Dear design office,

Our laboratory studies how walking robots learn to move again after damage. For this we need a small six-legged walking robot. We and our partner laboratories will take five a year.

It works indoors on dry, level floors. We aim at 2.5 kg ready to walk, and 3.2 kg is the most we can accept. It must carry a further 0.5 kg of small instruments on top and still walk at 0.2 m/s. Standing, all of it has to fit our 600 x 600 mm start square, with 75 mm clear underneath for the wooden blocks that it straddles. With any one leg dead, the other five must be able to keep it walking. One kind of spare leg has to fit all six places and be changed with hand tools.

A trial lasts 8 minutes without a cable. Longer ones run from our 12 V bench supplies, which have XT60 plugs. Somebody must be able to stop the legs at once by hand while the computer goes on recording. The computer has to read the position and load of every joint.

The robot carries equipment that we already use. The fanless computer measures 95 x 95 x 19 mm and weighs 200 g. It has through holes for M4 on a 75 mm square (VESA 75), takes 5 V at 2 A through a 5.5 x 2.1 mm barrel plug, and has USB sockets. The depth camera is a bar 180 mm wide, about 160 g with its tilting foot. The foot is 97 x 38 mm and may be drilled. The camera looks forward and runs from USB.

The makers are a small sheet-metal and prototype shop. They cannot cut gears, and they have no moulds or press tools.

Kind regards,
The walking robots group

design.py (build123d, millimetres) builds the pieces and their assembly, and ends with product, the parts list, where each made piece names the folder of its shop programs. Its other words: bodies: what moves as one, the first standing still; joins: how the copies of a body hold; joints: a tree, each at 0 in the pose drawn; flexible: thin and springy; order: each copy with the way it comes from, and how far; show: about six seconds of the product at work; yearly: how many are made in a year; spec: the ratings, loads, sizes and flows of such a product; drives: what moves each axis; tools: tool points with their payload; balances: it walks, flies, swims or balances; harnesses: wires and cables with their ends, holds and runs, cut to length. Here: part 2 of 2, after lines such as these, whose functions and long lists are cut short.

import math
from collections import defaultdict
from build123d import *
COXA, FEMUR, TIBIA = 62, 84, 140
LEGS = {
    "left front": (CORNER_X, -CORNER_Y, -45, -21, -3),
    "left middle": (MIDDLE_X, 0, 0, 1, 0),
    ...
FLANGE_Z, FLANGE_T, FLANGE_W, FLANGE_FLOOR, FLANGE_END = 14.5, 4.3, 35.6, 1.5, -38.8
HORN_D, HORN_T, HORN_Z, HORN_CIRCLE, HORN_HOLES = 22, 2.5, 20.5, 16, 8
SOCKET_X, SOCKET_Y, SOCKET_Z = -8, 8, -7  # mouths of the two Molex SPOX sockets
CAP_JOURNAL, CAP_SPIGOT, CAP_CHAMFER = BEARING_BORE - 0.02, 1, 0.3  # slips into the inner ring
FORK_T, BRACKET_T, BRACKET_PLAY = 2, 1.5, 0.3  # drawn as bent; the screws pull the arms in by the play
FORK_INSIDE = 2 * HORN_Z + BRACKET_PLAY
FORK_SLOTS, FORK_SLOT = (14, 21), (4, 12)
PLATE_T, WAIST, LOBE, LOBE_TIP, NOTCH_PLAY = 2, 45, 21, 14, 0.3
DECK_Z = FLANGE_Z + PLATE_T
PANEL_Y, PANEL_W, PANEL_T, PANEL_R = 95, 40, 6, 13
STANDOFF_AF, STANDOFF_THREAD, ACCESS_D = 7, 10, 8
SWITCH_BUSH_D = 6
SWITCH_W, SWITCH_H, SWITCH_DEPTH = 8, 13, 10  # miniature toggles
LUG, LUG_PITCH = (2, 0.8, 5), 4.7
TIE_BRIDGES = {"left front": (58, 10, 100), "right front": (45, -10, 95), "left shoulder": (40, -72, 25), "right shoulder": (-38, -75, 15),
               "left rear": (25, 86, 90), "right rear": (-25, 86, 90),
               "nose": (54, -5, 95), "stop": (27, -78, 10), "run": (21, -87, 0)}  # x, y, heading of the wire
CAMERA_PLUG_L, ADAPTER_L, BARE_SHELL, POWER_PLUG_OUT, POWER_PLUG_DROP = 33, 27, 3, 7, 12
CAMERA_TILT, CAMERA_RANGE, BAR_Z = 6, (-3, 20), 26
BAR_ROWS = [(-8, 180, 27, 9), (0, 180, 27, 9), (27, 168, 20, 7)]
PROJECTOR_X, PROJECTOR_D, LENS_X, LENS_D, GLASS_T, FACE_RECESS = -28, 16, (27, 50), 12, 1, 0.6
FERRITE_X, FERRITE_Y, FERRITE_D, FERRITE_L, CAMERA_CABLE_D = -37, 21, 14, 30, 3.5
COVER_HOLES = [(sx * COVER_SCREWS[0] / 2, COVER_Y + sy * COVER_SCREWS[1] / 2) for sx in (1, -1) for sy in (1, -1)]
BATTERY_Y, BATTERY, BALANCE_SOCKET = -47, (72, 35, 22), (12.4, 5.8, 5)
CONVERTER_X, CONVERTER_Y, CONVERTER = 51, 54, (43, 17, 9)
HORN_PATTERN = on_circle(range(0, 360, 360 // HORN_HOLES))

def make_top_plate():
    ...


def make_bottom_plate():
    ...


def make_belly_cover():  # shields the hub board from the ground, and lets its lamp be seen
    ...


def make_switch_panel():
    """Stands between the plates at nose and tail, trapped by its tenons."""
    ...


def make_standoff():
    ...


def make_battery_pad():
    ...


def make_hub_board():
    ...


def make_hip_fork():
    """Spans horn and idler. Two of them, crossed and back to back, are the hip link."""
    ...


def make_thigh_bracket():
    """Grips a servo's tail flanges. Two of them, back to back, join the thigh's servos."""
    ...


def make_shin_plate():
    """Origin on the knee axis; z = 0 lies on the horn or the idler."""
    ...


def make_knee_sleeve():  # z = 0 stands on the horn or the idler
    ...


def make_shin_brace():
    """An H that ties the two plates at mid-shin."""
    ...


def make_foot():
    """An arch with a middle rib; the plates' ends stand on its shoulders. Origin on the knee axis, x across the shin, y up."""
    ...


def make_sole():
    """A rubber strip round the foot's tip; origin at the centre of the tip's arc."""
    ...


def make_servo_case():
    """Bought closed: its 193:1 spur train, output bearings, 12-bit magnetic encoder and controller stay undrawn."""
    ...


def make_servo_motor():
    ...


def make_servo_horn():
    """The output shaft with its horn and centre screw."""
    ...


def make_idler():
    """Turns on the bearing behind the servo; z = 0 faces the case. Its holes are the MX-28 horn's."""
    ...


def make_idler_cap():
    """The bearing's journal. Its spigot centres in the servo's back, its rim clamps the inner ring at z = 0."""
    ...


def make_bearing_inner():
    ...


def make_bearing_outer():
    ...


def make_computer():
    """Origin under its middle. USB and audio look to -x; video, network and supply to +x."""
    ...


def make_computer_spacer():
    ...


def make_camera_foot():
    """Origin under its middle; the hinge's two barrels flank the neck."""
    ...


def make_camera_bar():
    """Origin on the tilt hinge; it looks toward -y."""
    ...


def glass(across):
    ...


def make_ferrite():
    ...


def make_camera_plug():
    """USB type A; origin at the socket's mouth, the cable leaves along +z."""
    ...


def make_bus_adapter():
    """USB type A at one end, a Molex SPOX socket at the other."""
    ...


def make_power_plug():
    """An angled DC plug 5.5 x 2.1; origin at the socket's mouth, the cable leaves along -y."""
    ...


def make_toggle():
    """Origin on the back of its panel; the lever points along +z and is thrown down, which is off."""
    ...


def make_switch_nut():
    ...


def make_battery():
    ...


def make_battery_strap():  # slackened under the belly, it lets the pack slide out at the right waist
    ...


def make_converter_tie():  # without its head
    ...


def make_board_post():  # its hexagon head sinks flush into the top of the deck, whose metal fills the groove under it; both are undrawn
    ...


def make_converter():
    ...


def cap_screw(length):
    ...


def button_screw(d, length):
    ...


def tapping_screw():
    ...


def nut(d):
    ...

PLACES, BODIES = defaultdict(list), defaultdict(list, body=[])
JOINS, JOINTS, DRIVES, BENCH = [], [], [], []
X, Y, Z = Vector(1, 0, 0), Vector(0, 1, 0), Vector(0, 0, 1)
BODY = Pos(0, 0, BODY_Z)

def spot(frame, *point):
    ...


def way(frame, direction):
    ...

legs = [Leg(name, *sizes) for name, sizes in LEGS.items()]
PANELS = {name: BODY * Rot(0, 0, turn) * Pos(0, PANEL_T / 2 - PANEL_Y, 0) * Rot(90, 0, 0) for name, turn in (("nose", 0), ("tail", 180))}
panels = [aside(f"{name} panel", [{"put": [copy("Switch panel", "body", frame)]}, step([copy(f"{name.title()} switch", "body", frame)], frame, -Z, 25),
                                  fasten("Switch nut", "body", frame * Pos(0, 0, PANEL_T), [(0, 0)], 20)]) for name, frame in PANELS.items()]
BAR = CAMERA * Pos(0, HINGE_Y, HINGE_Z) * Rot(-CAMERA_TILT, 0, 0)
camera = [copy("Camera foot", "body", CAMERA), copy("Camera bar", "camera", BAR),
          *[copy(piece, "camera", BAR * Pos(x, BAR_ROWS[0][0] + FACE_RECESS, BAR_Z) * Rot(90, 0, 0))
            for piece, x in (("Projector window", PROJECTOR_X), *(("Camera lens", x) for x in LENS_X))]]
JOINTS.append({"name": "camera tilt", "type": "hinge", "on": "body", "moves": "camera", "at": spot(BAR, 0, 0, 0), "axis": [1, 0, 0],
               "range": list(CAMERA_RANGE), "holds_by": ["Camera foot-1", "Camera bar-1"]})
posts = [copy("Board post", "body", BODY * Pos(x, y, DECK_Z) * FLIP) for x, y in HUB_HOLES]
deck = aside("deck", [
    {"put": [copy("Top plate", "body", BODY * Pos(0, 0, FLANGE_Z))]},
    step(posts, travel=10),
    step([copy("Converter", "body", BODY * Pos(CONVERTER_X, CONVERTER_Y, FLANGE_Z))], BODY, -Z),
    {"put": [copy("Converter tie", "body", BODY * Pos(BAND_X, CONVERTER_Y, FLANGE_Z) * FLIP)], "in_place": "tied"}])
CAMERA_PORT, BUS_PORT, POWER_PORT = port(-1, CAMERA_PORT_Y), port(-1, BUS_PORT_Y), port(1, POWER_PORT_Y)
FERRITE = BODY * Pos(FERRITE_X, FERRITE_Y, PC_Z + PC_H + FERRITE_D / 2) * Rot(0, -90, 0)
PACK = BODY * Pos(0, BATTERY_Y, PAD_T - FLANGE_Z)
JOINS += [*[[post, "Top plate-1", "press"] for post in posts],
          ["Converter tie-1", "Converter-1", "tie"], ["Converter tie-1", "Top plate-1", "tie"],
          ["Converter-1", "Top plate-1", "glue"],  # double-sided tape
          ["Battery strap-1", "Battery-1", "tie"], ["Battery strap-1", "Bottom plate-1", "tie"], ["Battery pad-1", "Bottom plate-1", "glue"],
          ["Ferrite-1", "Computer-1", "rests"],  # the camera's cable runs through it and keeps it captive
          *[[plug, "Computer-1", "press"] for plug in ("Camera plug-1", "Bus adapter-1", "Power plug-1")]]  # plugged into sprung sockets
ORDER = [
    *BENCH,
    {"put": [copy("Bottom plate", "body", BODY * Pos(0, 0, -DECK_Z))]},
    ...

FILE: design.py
# ======== Wiring
# Rails:
#   12 V (10 to 12.6) from the 3S pack, good for 10 minutes' walk, or from a bench tether in the same XT60 inlet; blade fuse 15 A, AWG14.
#     The pack is a bare one, and is charged off the robot. The hub cuts both rails under 9.9 V, and lets them on again over 11.3.
#   Servo 12 V through the hub's MOSFET: about 5 A walking, 13 A at peaks; all 18 stalled take 25 A and blow the fuse.
#     The nose switch is the stop, and carries only the gate's 13 mA: down cuts the rail in 3 ms, up raises it softly, and a broken lead cuts it.
#     Each leg has a resetting fuse that holds 3 A, the rating of its plugs, and trips at 5 A; AWG22.
#   5 V 2.6 A from the 3 A converter, by a 5 A barrel plug: 2 A for the computer, and by its USB 0.5 A for the camera and 0.1 A for the bus adapter.
#     The converter takes 1.6 A from a low pack, through the tail switch and a resetting fuse that holds 3 A (2.3 A at 50 C); AWG22.
# Each servo holds its own driver and encoder and has no brake. A leg is one chain: hub, swing servo, lift servo, knee servo.
# The computer talks to all 18 through the bus adapter, and reads the camera over USB.
FROM_BELOW = {"after": "Hub board-1"}  # laid in the open body, and plugged in through the hatch


def body_spots(*points, side=1):
    return [spot(BODY, side * x, y, z) for x, y, z in points]


def hub(ref, **more):
    return {"board": "Hub board-1", "ref": ref, **more}


def end(on, by, frame, point, out, row=None, **more):
    return {"on": on, "by": by, "at": spot(frame, *point), "out": way(frame, out), **({"row": way(frame, row)} if row else {}), **more}


def socket(case, frame, side):
    return end(case, "SPOX 3", frame, (SOCKET_X, side * SOCKET_Y, SOCKET_Z), Y * side, X * side, keyed="the two sockets are in parallel")


def tie(on, frame, point, along):
    return {"tie": on, "at": spot(frame, *point), "along": way(frame, along)}


def bus_wires(supply, servos):
    amps = 0.8 * servos
    return [[net, f"in.{pin}", f"out.{pin}", "AWG22 flex black", load] for pin, (net, load) in enumerate((("GND", amps), (supply, amps), ("DATA", 0.01)), 1)]


def plate_tie(bridge):
    x, y, heading = TIE_BRIDGES[bridge]
    return tie("Bottom plate-1", BODY * Location((x, y, -FLANGE_Z), heading), (0, 0, 2), X)


# Body lead of each leg, from the hub: free lengths, the points that it is led along, and the bridges that it is tied to
BODY_LEADS = {
    "left front": [55, *body_spots((30, 32, -8), (52, 25, -11)), "left front", 125, *body_spots((61, -20, -11), (65, -48, -6), (62, -85, -7))],
    "right front": [105, *body_spots((-15, 32, -11), (15, 30, -12), (42, 18, -11)), "right front", 70, *body_spots((48, -30, -11), (50, -58, -11)),
                    "left shoulder", 80, *body_spots((28, -72, -12), (0, -71, -12)), "right shoulder", 50, *body_spots((-58, -85, -9))],
    **{f"{name} middle": [90, *body_spots((30, 42, -8), (58, 26, -7), side=s)] for name, s in (("left", 1), ("right", -1))},
    **{f"{name} rear": [38, *body_spots((23, 62, -10), (25, 72, -12), side=s), f"{name} rear", 60, *body_spots((21, 100, -5), (27, 113, -6), side=s)]
       for name, s in (("left", 1), ("right", -1))},
}
# Hip lead of each leg: how far its loop hangs below the body's middle plane, and its free lengths before and after the tie
HIP_LOOPS = {"left front": (24, 95, 80), "left middle": (42, 105, 80), "left rear": (42, 100, 80),
             "right front": (24, 95, 75), "right middle": (30, 95, 75), "right rear": (42, 100, 75)}


def leg_harnesses(k, leg):
    """The lead from the hub enters the swing servo's rear side; the hip lead runs along the leg's front."""
    s, supply = leg.side, f"VLEG{k + 1}"
    beside = spot(leg.j1, SOCKET_X - 7, s * 18, SOCKET_Z)
    route = [*BODY_LEADS[leg.name], beside]
    holds = {bridge: plate_tie(bridge) for bridge in TIE_BRIDGES if bridge in route}
    sag, under, over = HIP_LOOPS[leg.name]
    fork_tie = (COXA - sum(FORK_SLOTS) / 2, -s * (FORK_INSIDE / 2 + FORK_T + 2.5), -4)
    return [
        {"name": f"{leg.name} body lead", "after": "@tail panel",
         "ends": {"in": hub(f"J{k + 4}", keyed="any order: the six leg sockets are wired alike", **FROM_BELOW), "out": socket(leg.swing_case, leg.j1, s)},
         "holds": holds, "runs": [["in", *route, "out"]], "wires": bus_wires(supply, 3)},
        {"name": f"{leg.name} hip lead", "ends": {"in": socket(leg.swing_case, leg.j1, -s), "out": socket(leg.lift_case, leg.j2, -1)},
         "holds": {"fork": tie(leg.outer_fork, leg.hip, fork_tie, Vector(20, 0, sag - 10).normalized())},
         "runs": [["in", under, spot(leg.j1, SOCKET_X + 2, -s * 26, -sag / 2), spot(leg.hip, 15, -s * 26, -sag), "fork",
                   over, *[spot(leg.thigh, x, -s * y, z) for x, y, z in ((0, 34, 4), (12, 30, 18), (10, 14, 25))], "out"]],
         "wires": bus_wires(supply, 2)},
        {"name": f"{leg.name} thigh lead", "ends": {"in": socket(leg.lift_case, leg.j2, 1), "out": socket(leg.knee_case, leg.j3, -1)},
         "runs": [{"via": ["in", 75, *[spot(leg.thigh, x, -SOCKET_Z, -17) for x in (16, FEMUR / 2, FEMUR - 16)], "out"], "dressed": True}],
         "wires": bus_wires(supply, 1)},
    ]


def lugs(panel, height, **more):
    """Wires soldered to a toggle's lugs leave them sideways."""
    return end(f"{panel.title()} switch-1", "solder", PANELS[panel], (LUG[0] / 2, height, 2 - SWITCH_DEPTH - LUG[2]), X, Y, **more)


HARNESSES = [
    *[harness for k, leg in enumerate(legs) for harness in leg_harnesses(k, leg)],
    {"name": "Battery lead",
     "ends": {"pack": end("Battery-1", "lead", PACK, (-BATTERY[0] / 2, -12, 11), -X, Y, pitch=4.2), "hub": hub("J1")},
     "runs": [["pack", 122, *body_spots((-52, -56, -1), (-60, -40, 0), (-48, -23, 3), (-16, -21, 4)), "hub"]],
     "wires": [["GND", "pack.1", "hub.1", "AWG14 silicone black", 15], ["VIN", "pack.2", "hub.2", "AWG14 silicone red", 15]]},
    {"name": "Nose switch lead", "after": "@tail panel",  # sleeved where it lies outside the waist
     "ends": {"hub": hub("J2", **FROM_BELOW), "upper": lugs("nose", LUG_PITCH / 2, pitch=LUG_PITCH), "lower": lugs("nose", -LUG_PITCH)},
     "holds": {bridge: plate_tie(bridge) for bridge in ("nose", "stop", "run")},
     "runs": [["hub", 55, *body_spots((29, 22, -6), (48, 15, -6)), "nose"],
              {"via": ["nose", 95, *body_spots((57, -22, -2), (52, -45, 4), (46, -64, 0)), "stop"], "cover": "red sleeve"}, ["stop", 32, "upper"],
              {"via": ["nose", 130, *body_spots((61, -20, -3), (70, -42, 1), (60, -73, 0), (38, -81, -7)), "run"], "cover": "red sleeve"}, ["run", 24, "lower"]],
     "wires": [["STOP", "hub.1", "upper.2", "AWG24 silicone red", 0.02], ["GATE", "hub.2", "upper.1", "AWG24 silicone red", 0.02],
               ["RUN", "hub.3", "lower.1", "AWG24 silicone red", 0.02]]},
    {"name": "Tail switch lead", "after": "@tail panel",
     "ends": {"hub": hub("J11", **FROM_BELOW), "switch": lugs("tail", -LUG_PITCH / 2, pitch=LUG_PITCH)},
     "runs": [["hub", 150, *body_spots((-4, 59, -9), (-25, 51, -11), (-50, 52, -4), (-64, 60, -3), (-50, 70, -3), (-22, 75, -2)), "switch"]],
     "wires": [["VHELD", "hub.1", "switch.1", "AWG22 silicone red", 1.6], ["VPC", "hub.2", "switch.2", "AWG22 silicone white", 1.6]]},
    {"name": "Converter input", "after": "Hub board-1",
     "ends": {"hub": hub("J3"), "converter": end("Converter-1", "lead", BODY, (CONVERTER_X + 8, CONVERTER_Y - CONVERTER[1] / 2, FLANGE_Z - CONVERTER[2] / 2), -Y, X, pitch=2)},
     "runs": [["hub", 85, *body_spots((13, 58, -7), (30, 49, -4), (42, 35, 5), (54, 33, 9)), "converter"]],
     "wires": [["VPC", "hub.1", "converter.1", "AWG22 silicone red", 1.6], ["GND", "hub.2", "converter.2", "AWG22 silicone black", 1.6]]},
    {"name": "Converter output",
     "ends": {"converter": end("Converter-1", "lead", BODY, (CONVERTER_X - 5, CONVERTER_Y + CONVERTER[1] / 2, FLANGE_Z - CONVERTER[2] / 2), Y, X, pitch=2),
              "plug": end("Computer-1", "barrel", POWER_PORT, (0, -POWER_PLUG_DROP, POWER_PLUG_OUT), -Y, drawn="Power plug-1")},
     "runs": [["converter", 24, *body_spots((49, 71, 7)), "plug"]],
     "wires": [["+5V", "converter.1", "plug.1", "AWG22 silicone red", 2.6], ["GND", "converter.2", "plug.2", "AWG22 silicone black", 2.6]]},
    {"name": "Bus lead", "after": "@tail panel",
     "ends": {"hub": hub("J10", **FROM_BELOW), "adapter": end("Bus adapter-1", "SPOX 3", BUS_PORT, (0, 0, ADAPTER_L), Z, X)},
     "runs": [["hub", 100, *body_spots((-16, 65, -4), (-32, 64, 2), (-48, 64, 8), (-76, 68, 14), (-84, 70, 21)), "adapter"]],
     "wires": [["GND", "hub.1", "adapter.1", "AWG26 flex black", 0.01], ["DATA", "hub.2", "adapter.3", "AWG26 flex black", 0.01]]},
    {"name": "Camera cable", "after": "Camera plug-1",
     "ends": {"camera": end("Camera bar-1", "lead", BAR, (0, BAR_ROWS[-1][0], BAR_Z - 3), Y),
              "plug": end("Computer-1", "USB-A", CAMERA_PORT, (0, 0, CAMERA_PLUG_L), Z, drawn="Camera plug-1")},
     "runs": [["camera", 160, *[spot(FERRITE, 0, 0, s * FERRITE_L / 2) for s in (-1, 0, 1)], *body_spots((-77, 22, 42), (-97, 38, 33)), "plug"]],
     "cables": [{"kind": "black USB cable", "d": CAMERA_CABLE_D, "from": "camera", "to": "plug", "amps": 0.5}]},
]

# The soles run straight and at one speed. They are drawn in under the thighs, so that lift and knee share the load,
# and the corner feet run near the body's middle line, which relieves the lone middle foot. The tripods overlap by a beat.
STRIDE, STEP_HEIGHT, BEATS, BEATS_DOWN = 140, 25, 12, 7
MIDDLE_TRACK, CORNER_TRACK, CORNER_REACH = 208, 135, 205
TRIPODS = (legs[0::2], legs[1::2])


def tread(tripod, beat):
    """One tripod's pose at a beat of its cycle; it lands at beat 0."""
    beat %= BEATS
    arc = math.pi * (beat - BEATS_DOWN) / (BEATS - BEATS_DOWN)
    back, up = (STRIDE * (beat / BEATS_DOWN - 0.5), 0) if beat <= BEATS_DOWN else (STRIDE / 2 * math.cos(arc), STEP_HEIGHT * math.sin(arc))
    pose = {}
    for leg in tripod:
        hip_y = LEGS[leg.name][1]
        x, y = (CORNER_TRACK, math.copysign(CORNER_REACH, hip_y)) if hip_y else (MIDDLE_TRACK, 0)
        pose |= leg.reach(leg.side * x, y + back, up)
    return pose


def gait(beat):
    return tread(TRIPODS[0], beat) | tread(TRIPODS[1], beat + BEATS // 2)


def stand(tripod):
    return {joint: angle for leg in tripod for joint, angle in leg.pose().items()}


PLANTED = BEATS_DOWN // 2
RAISED = PLANTED + BEATS // 2
SHOW = [*[{"move": pose, "seconds": 0.3} for pose in (tread(TRIPODS[0], RAISED), tread(TRIPODS[0], PLANTED), gait(PLANTED))],
        *[{"move": gait(PLANTED + beat + 1), "seconds": round(1 / BEATS, 4), "steady": True} for beat in range(4 * BEATS)],
        *[{"move": pose, "seconds": 0.3} for pose in (stand(TRIPODS[1]), tread(TRIPODS[0], RAISED), stand(TRIPODS[0]))]]

if __name__ == "__main__":
    def placed(piece, shape):
        return [place * shape for place in PLACES[piece]]

    assembly = Compound(children=[
        *placed("Bottom plate", make_bottom_plate()),  # Bottom plate
        *placed("Top plate", make_top_plate()),  # Top plate
        *placed("Belly cover", make_belly_cover()),  # Belly cover
        *placed("Switch panel", make_switch_panel()),  # Switch panel
        *placed("Standoff", make_standoff()),  # Standoff
        *placed("Computer spacer", make_computer_spacer()),  # Computer spacer
        *placed("Battery pad", make_battery_pad()),  # Battery pad
        *placed("Hub board", make_hub_board()),  # Hub board
        *placed("Inner hip fork", make_hip_fork()),  # Inner hip fork
        *placed("Outer hip fork", make_hip_fork()),  # Outer hip fork
        *placed("Thigh bracket", make_thigh_bracket()),  # Thigh bracket
        *placed("Idler", make_idler()),  # Idler
        *placed("Idler cap", make_idler_cap()),  # Idler cap
        *placed("Shin plate", make_shin_plate()),  # Shin plate
        *placed("Knee sleeve", make_knee_sleeve()),  # Knee sleeve
        *placed("Shin brace", make_shin_brace()),  # Shin brace
        *placed("Foot", make_foot()),  # Foot
        *placed("Sole", make_sole()),  # Sole
        *placed("Servo case", make_servo_case()),  # Servo case
        *placed("Servo motor", make_servo_motor()),  # Servo motor
        *placed("Servo horn", make_servo_horn()),  # Servo horn
        *placed("Bearing inner ring", make_bearing_inner()),  # Bearing inner ring
        *placed("Bearing outer ring", make_bearing_outer()),  # Bearing outer ring
        *placed("Computer", make_computer()),  # Computer
        *placed("Camera foot", make_camera_foot()),  # Camera foot
        *placed("Camera bar", make_camera_bar()),  # Camera bar
        *placed("Projector window", glass(PROJECTOR_D)),  # Projector window
        *placed("Camera lens", glass(LENS_D)),  # Camera lens
        *placed("Ferrite", make_ferrite()),  # Ferrite
        *placed("Camera plug", make_camera_plug()),  # Camera plug
        *placed("Bus adapter", make_bus_adapter()),  # Bus adapter
        *placed("Power plug", make_power_plug()),  # Power plug
        *placed("Nose switch", make_toggle()),  # Nose switch
        *placed("Tail switch", make_toggle()),  # Tail switch
        *placed("Switch nut", make_switch_nut()),  # Switch nut
        *placed("Battery", make_battery()),  # Battery
        *placed("Battery strap", make_battery_strap()),  # Battery strap
        *placed("Converter", make_converter()),  # Converter
        *placed("Converter tie", make_converter_tie()),  # Converter tie
        *placed("Board post", make_board_post()),  # Board post
        *placed("Screw M2x4", cap_screw(4)),  # Screw M2x4
        *placed("Screw M2x6", cap_screw(6)),  # Screw M2x6
        *placed("Screw M2.5x6", button_screw(2.5, 6)),  # Screw M2.5x6
        *placed("Screw M3x6", button_screw(3, 6)),  # Screw M3x6
        *placed("Screw M3x10", button_screw(3, 10)),  # Screw M3x10
        *placed("Screw M3x14", button_screw(3, 14)),  # Screw M3x14
        *placed("Screw M4x8", button_screw(4, 8)),  # Screw M4x8
        *placed("Screw M4x30", button_screw(4, 30)),  # Screw M4x30
        *placed("Tapping screw", tapping_screw()),  # Tapping screw
        *placed("Nut M2", nut(2)),  # Nut M2
        *placed("Nut M2.5", nut(2.5)),  # Nut M2.5
        *placed("Nut M3", nut(3)),  # Nut M3
    ])


def thread(d, pitch, x, y, start, end, male=False):
    return {"male": male, "d": d, "pitch": pitch, "from": [x, y, start], "to": [x, y, end]}


BUSH_THREAD = thread(SWITCH_BUSH_D, 0.75, 0, 0, PANEL_T + 4, 0, male=True)
SERVO = "Dynamixel MX-28T bus servo 12 V 1.4 A, coreless motor, 193:1 spur gearbox, 12-bit magnetic encoder"
IDLER_SET = "HN07-I101 idler set for the MX-28: disc, cap and flanged ball bearing MF106"
DEPTH_CAMERA = "Xtion Pro Live depth camera, USB 5 V 2.5 W, on its torque hinge"
TOGGLE = "miniature latching toggle switch SPDT, 5 A 28 V DC, gold over silver contacts"
SHEET, HARD_ALLOY = "aluminium 5052-H32", "aluminium 6061-T6"
PALE_ANODISED, BLACK_ANODISED = "#ddd5bf aluminium", "#1c1c1e aluminium"

product = {
    "name": "Six-legged walking robot",
    "yearly": 5,
    "pieces": {
        "Bottom plate": {"folder": "bottom_plate", "material": HARD_ALLOY, "finish": PALE_ANODISED,
                         "threads": [thread(3, 0.5, x, y, 0, PLATE_T) for x, y in COVER_HOLES]},
        "Top plate": {"folder": "top_plate", "material": HARD_ALLOY, "finish": PALE_ANODISED},
        "Belly cover": {"folder": "belly_cover", "material": "PC", "finish": "clear"},
        "Switch panel": {"folder": "switch_panel", "material": "ABS", "finish": "black plastic"},
        "Standoff": {"folder": "standoff", "material": HARD_ALLOY, "finish": "aluminium",
                     "threads": [thread(4, 0.7, 0, 0, s * FLANGE_Z, s * (FLANGE_Z - STANDOFF_THREAD)) for s in (1, -1)]},
        "Battery pad": {"folder": "battery_pad", "material": "foam", "finish": "black foam"},
        "Hub board": {"folder": "hub_board", "material": "FR4", "finish": "green plastic"},
        "Inner hip fork": {"folder": "hip_fork", "material": SHEET, "finish": "aluminium"},
        "Outer hip fork": {"folder": "hip_fork", "material": SHEET, "finish": BLACK_ANODISED},
        "Thigh bracket": {"folder": "thigh_bracket", "material": SHEET, "finish": BLACK_ANODISED},
        "Shin plate": {"folder": "shin_plate", "material": "ABS", "finish": "black plastic"},
        "Knee sleeve": {"folder": "knee_sleeve", "material": HARD_ALLOY, "finish": BLACK_ANODISED},
        "Shin brace": {"folder": "shin_brace", "material": "ABS", "finish": "black plastic"},
        "Foot": {"folder": "foot", "material": "ABS", "finish": "black plastic"},
        "Sole": {"folder": "sole", "material": "rubber", "finish": "black rubber"},
        # A servo weighs 72 g in all.
        "Servo case": {"bought": SERVO, "finish": "black plastic", "grams": 40, "threads": [thread(3, 0.5, 0, 0, HORN_T - HORN_Z + CAP_SPIGOT + 0.2, HORN_T - HORN_Z + 8)]},
        "Servo motor": {"bought": SERVO, "finish": "nickel", "grams": 26},
        "Servo horn": {"bought": SERVO, "finish": "aluminium", "grams": 6, "threads": [thread(2, 0.4, x, y, HORN_Z, HORN_Z - HORN_T) for x, y in HORN_PATTERN]},
        "Idler": {"bought": IDLER_SET, "material": HARD_ALLOY, "finish": "aluminium", "grams": 1.8,
                  "threads": [thread(2, 0.4, x, y, HORN_T, 0) for x, y in HORN_PATTERN]},
        "Idler cap": {"bought": IDLER_SET, "material": HARD_ALLOY, "finish": "aluminium", "grams": 0.3},
        "Bearing inner ring": {"bought": IDLER_SET, "finish": "steel", "grams": 0.3},
        "Bearing outer ring": {"bought": IDLER_SET, "finish": "steel", "grams": 0.4},
        "Computer spacer": {"bought": "thick washer DIN 7349, 4.3 x 12 x 1.6", "finish": "stainless steel", "grams": 1.2},
        "Computer": {"bought": "fanless computer 95 x 95, VESA 75, 5 V 2 A, with wireless LAN", "material": HARD_ALLOY, "finish": "#2e2e32 paint", "grams": 200},
        "Camera foot": {"bought": DEPTH_CAMERA, "finish": "black plastic", "grams": 40},
        "Camera bar": {"bought": DEPTH_CAMERA, "finish": "#26262b plastic", "grams": 115},
        "Projector window": {"bought": DEPTH_CAMERA, "finish": "#1c4a48 plastic", "grams": 0.5},
        "Camera lens": {"bought": DEPTH_CAMERA, "finish": "#101418 plastic", "grams": 0.3},
        "Ferrite": {"bought": "clip-on ferrite sleeve 14 x 6 x 30", "finish": "black plastic", "grams": 10},
        "Camera plug": {"bought": "moulded USB-A plug", "finish": "#7fa8f0 plastic", "grams": 5},
        "Bus adapter": {"bought": "USB2AX adapter, USB to half-duplex TTL bus, 5 V", "finish": "white plastic", "grams": 5},
        "Power plug": {"bought": "angled DC barrel plug 5.5 x 2.1, 5 A", "finish": "black plastic", "grams": 4},
        "Nose switch": {"bought": TOGGLE, "finish": "nickel", "grams": 4.5, "threads": [BUSH_THREAD]},
        "Tail switch": {"bought": TOGGLE, "finish": "nickel", "grams": 4.5, "threads": [BUSH_THREAD]},
        "Switch nut": {"bought": "flanged panel nut M6x0.75", "finish": "nickel", "grams": 0.8, "threads": [thread(SWITCH_BUSH_D, 0.75, 0, 0, 0, 2.6)]},
        "Battery": {"bought": "LiPo battery pack 3S 11.1 V 1300 mAh 25C with XT60 lead and balance socket", "finish": "dark grey plastic", "grams": 112},
        "Battery strap": {"bought": "hook-and-loop strap 12 mm", "material": "fabric", "finish": "black fabric", "grams": 1.5},
        "Converter": {"bought": "DC converter module 12 V to 5 V 3 A", "finish": "black plastic", "grams": 11},
        "Converter tie": {"bought": "cable tie 4.8 x 120", "material": "PA6", "finish": "black plastic", "flexible": True},
        "Board post": {"bought": "STANDOFF M3x6"},
        # Every machine screw is locked by a dry nylon patch, since liquid locker cracks ABS
        "Screw M2x4": {"bought": "ISO4762 M2x4", "finish": "stainless steel"},
        "Screw M2x6": {"bought": "ISO4762 M2x6", "finish": "stainless steel"},
        "Screw M2.5x6": {"bought": "ISO7380 M2.5x6", "finish": "stainless steel"},
        "Screw M3x6": {"bought": "ISO7380 M3x6", "finish": "stainless steel"},
        "Screw M3x10": {"bought": "ISO7380 M3x10", "finish": "stainless steel"},
        "Screw M3x14": {"bought": "ISO7380 M3x14", "finish": "stainless steel"},
        "Screw M4x8": {"bought": "ISO7380 M4x8", "finish": "stainless steel"},
        "Screw M4x30": {"bought": "ISO7380 M4x30", "finish": "stainless steel"},
        "Tapping screw": {"bought": "TAPPING 2.2x9.5"},
        "Nut M2": {"bought": "ISO4032 M2"},
        "Nut M2.5": {"bought": "ISO4032 M2.5"},
        "Nut M3": {"bought": "ISO4032 M3"},
    },
    "bodies": dict(BODIES),
    "joins": JOINS,
    "joints": JOINTS,
    "drives": DRIVES,
    "tools": [{"on": "Top plate-1", "at": spot(BODY, 0, -65, DECK_Z), "payload_kg": 0.5}],
    "balances": True,
    "harnesses": HARNESSES,
    "order": ORDER,
    "show": SHOW,
    "spec": {"grams": 2500, "volts": 12, "mates": [["Top plate-1", "VESA 75"]],
             "loads": [{"on": "Foot-2", "newtons": 30, "way": [0, 0, 1]}]},
}
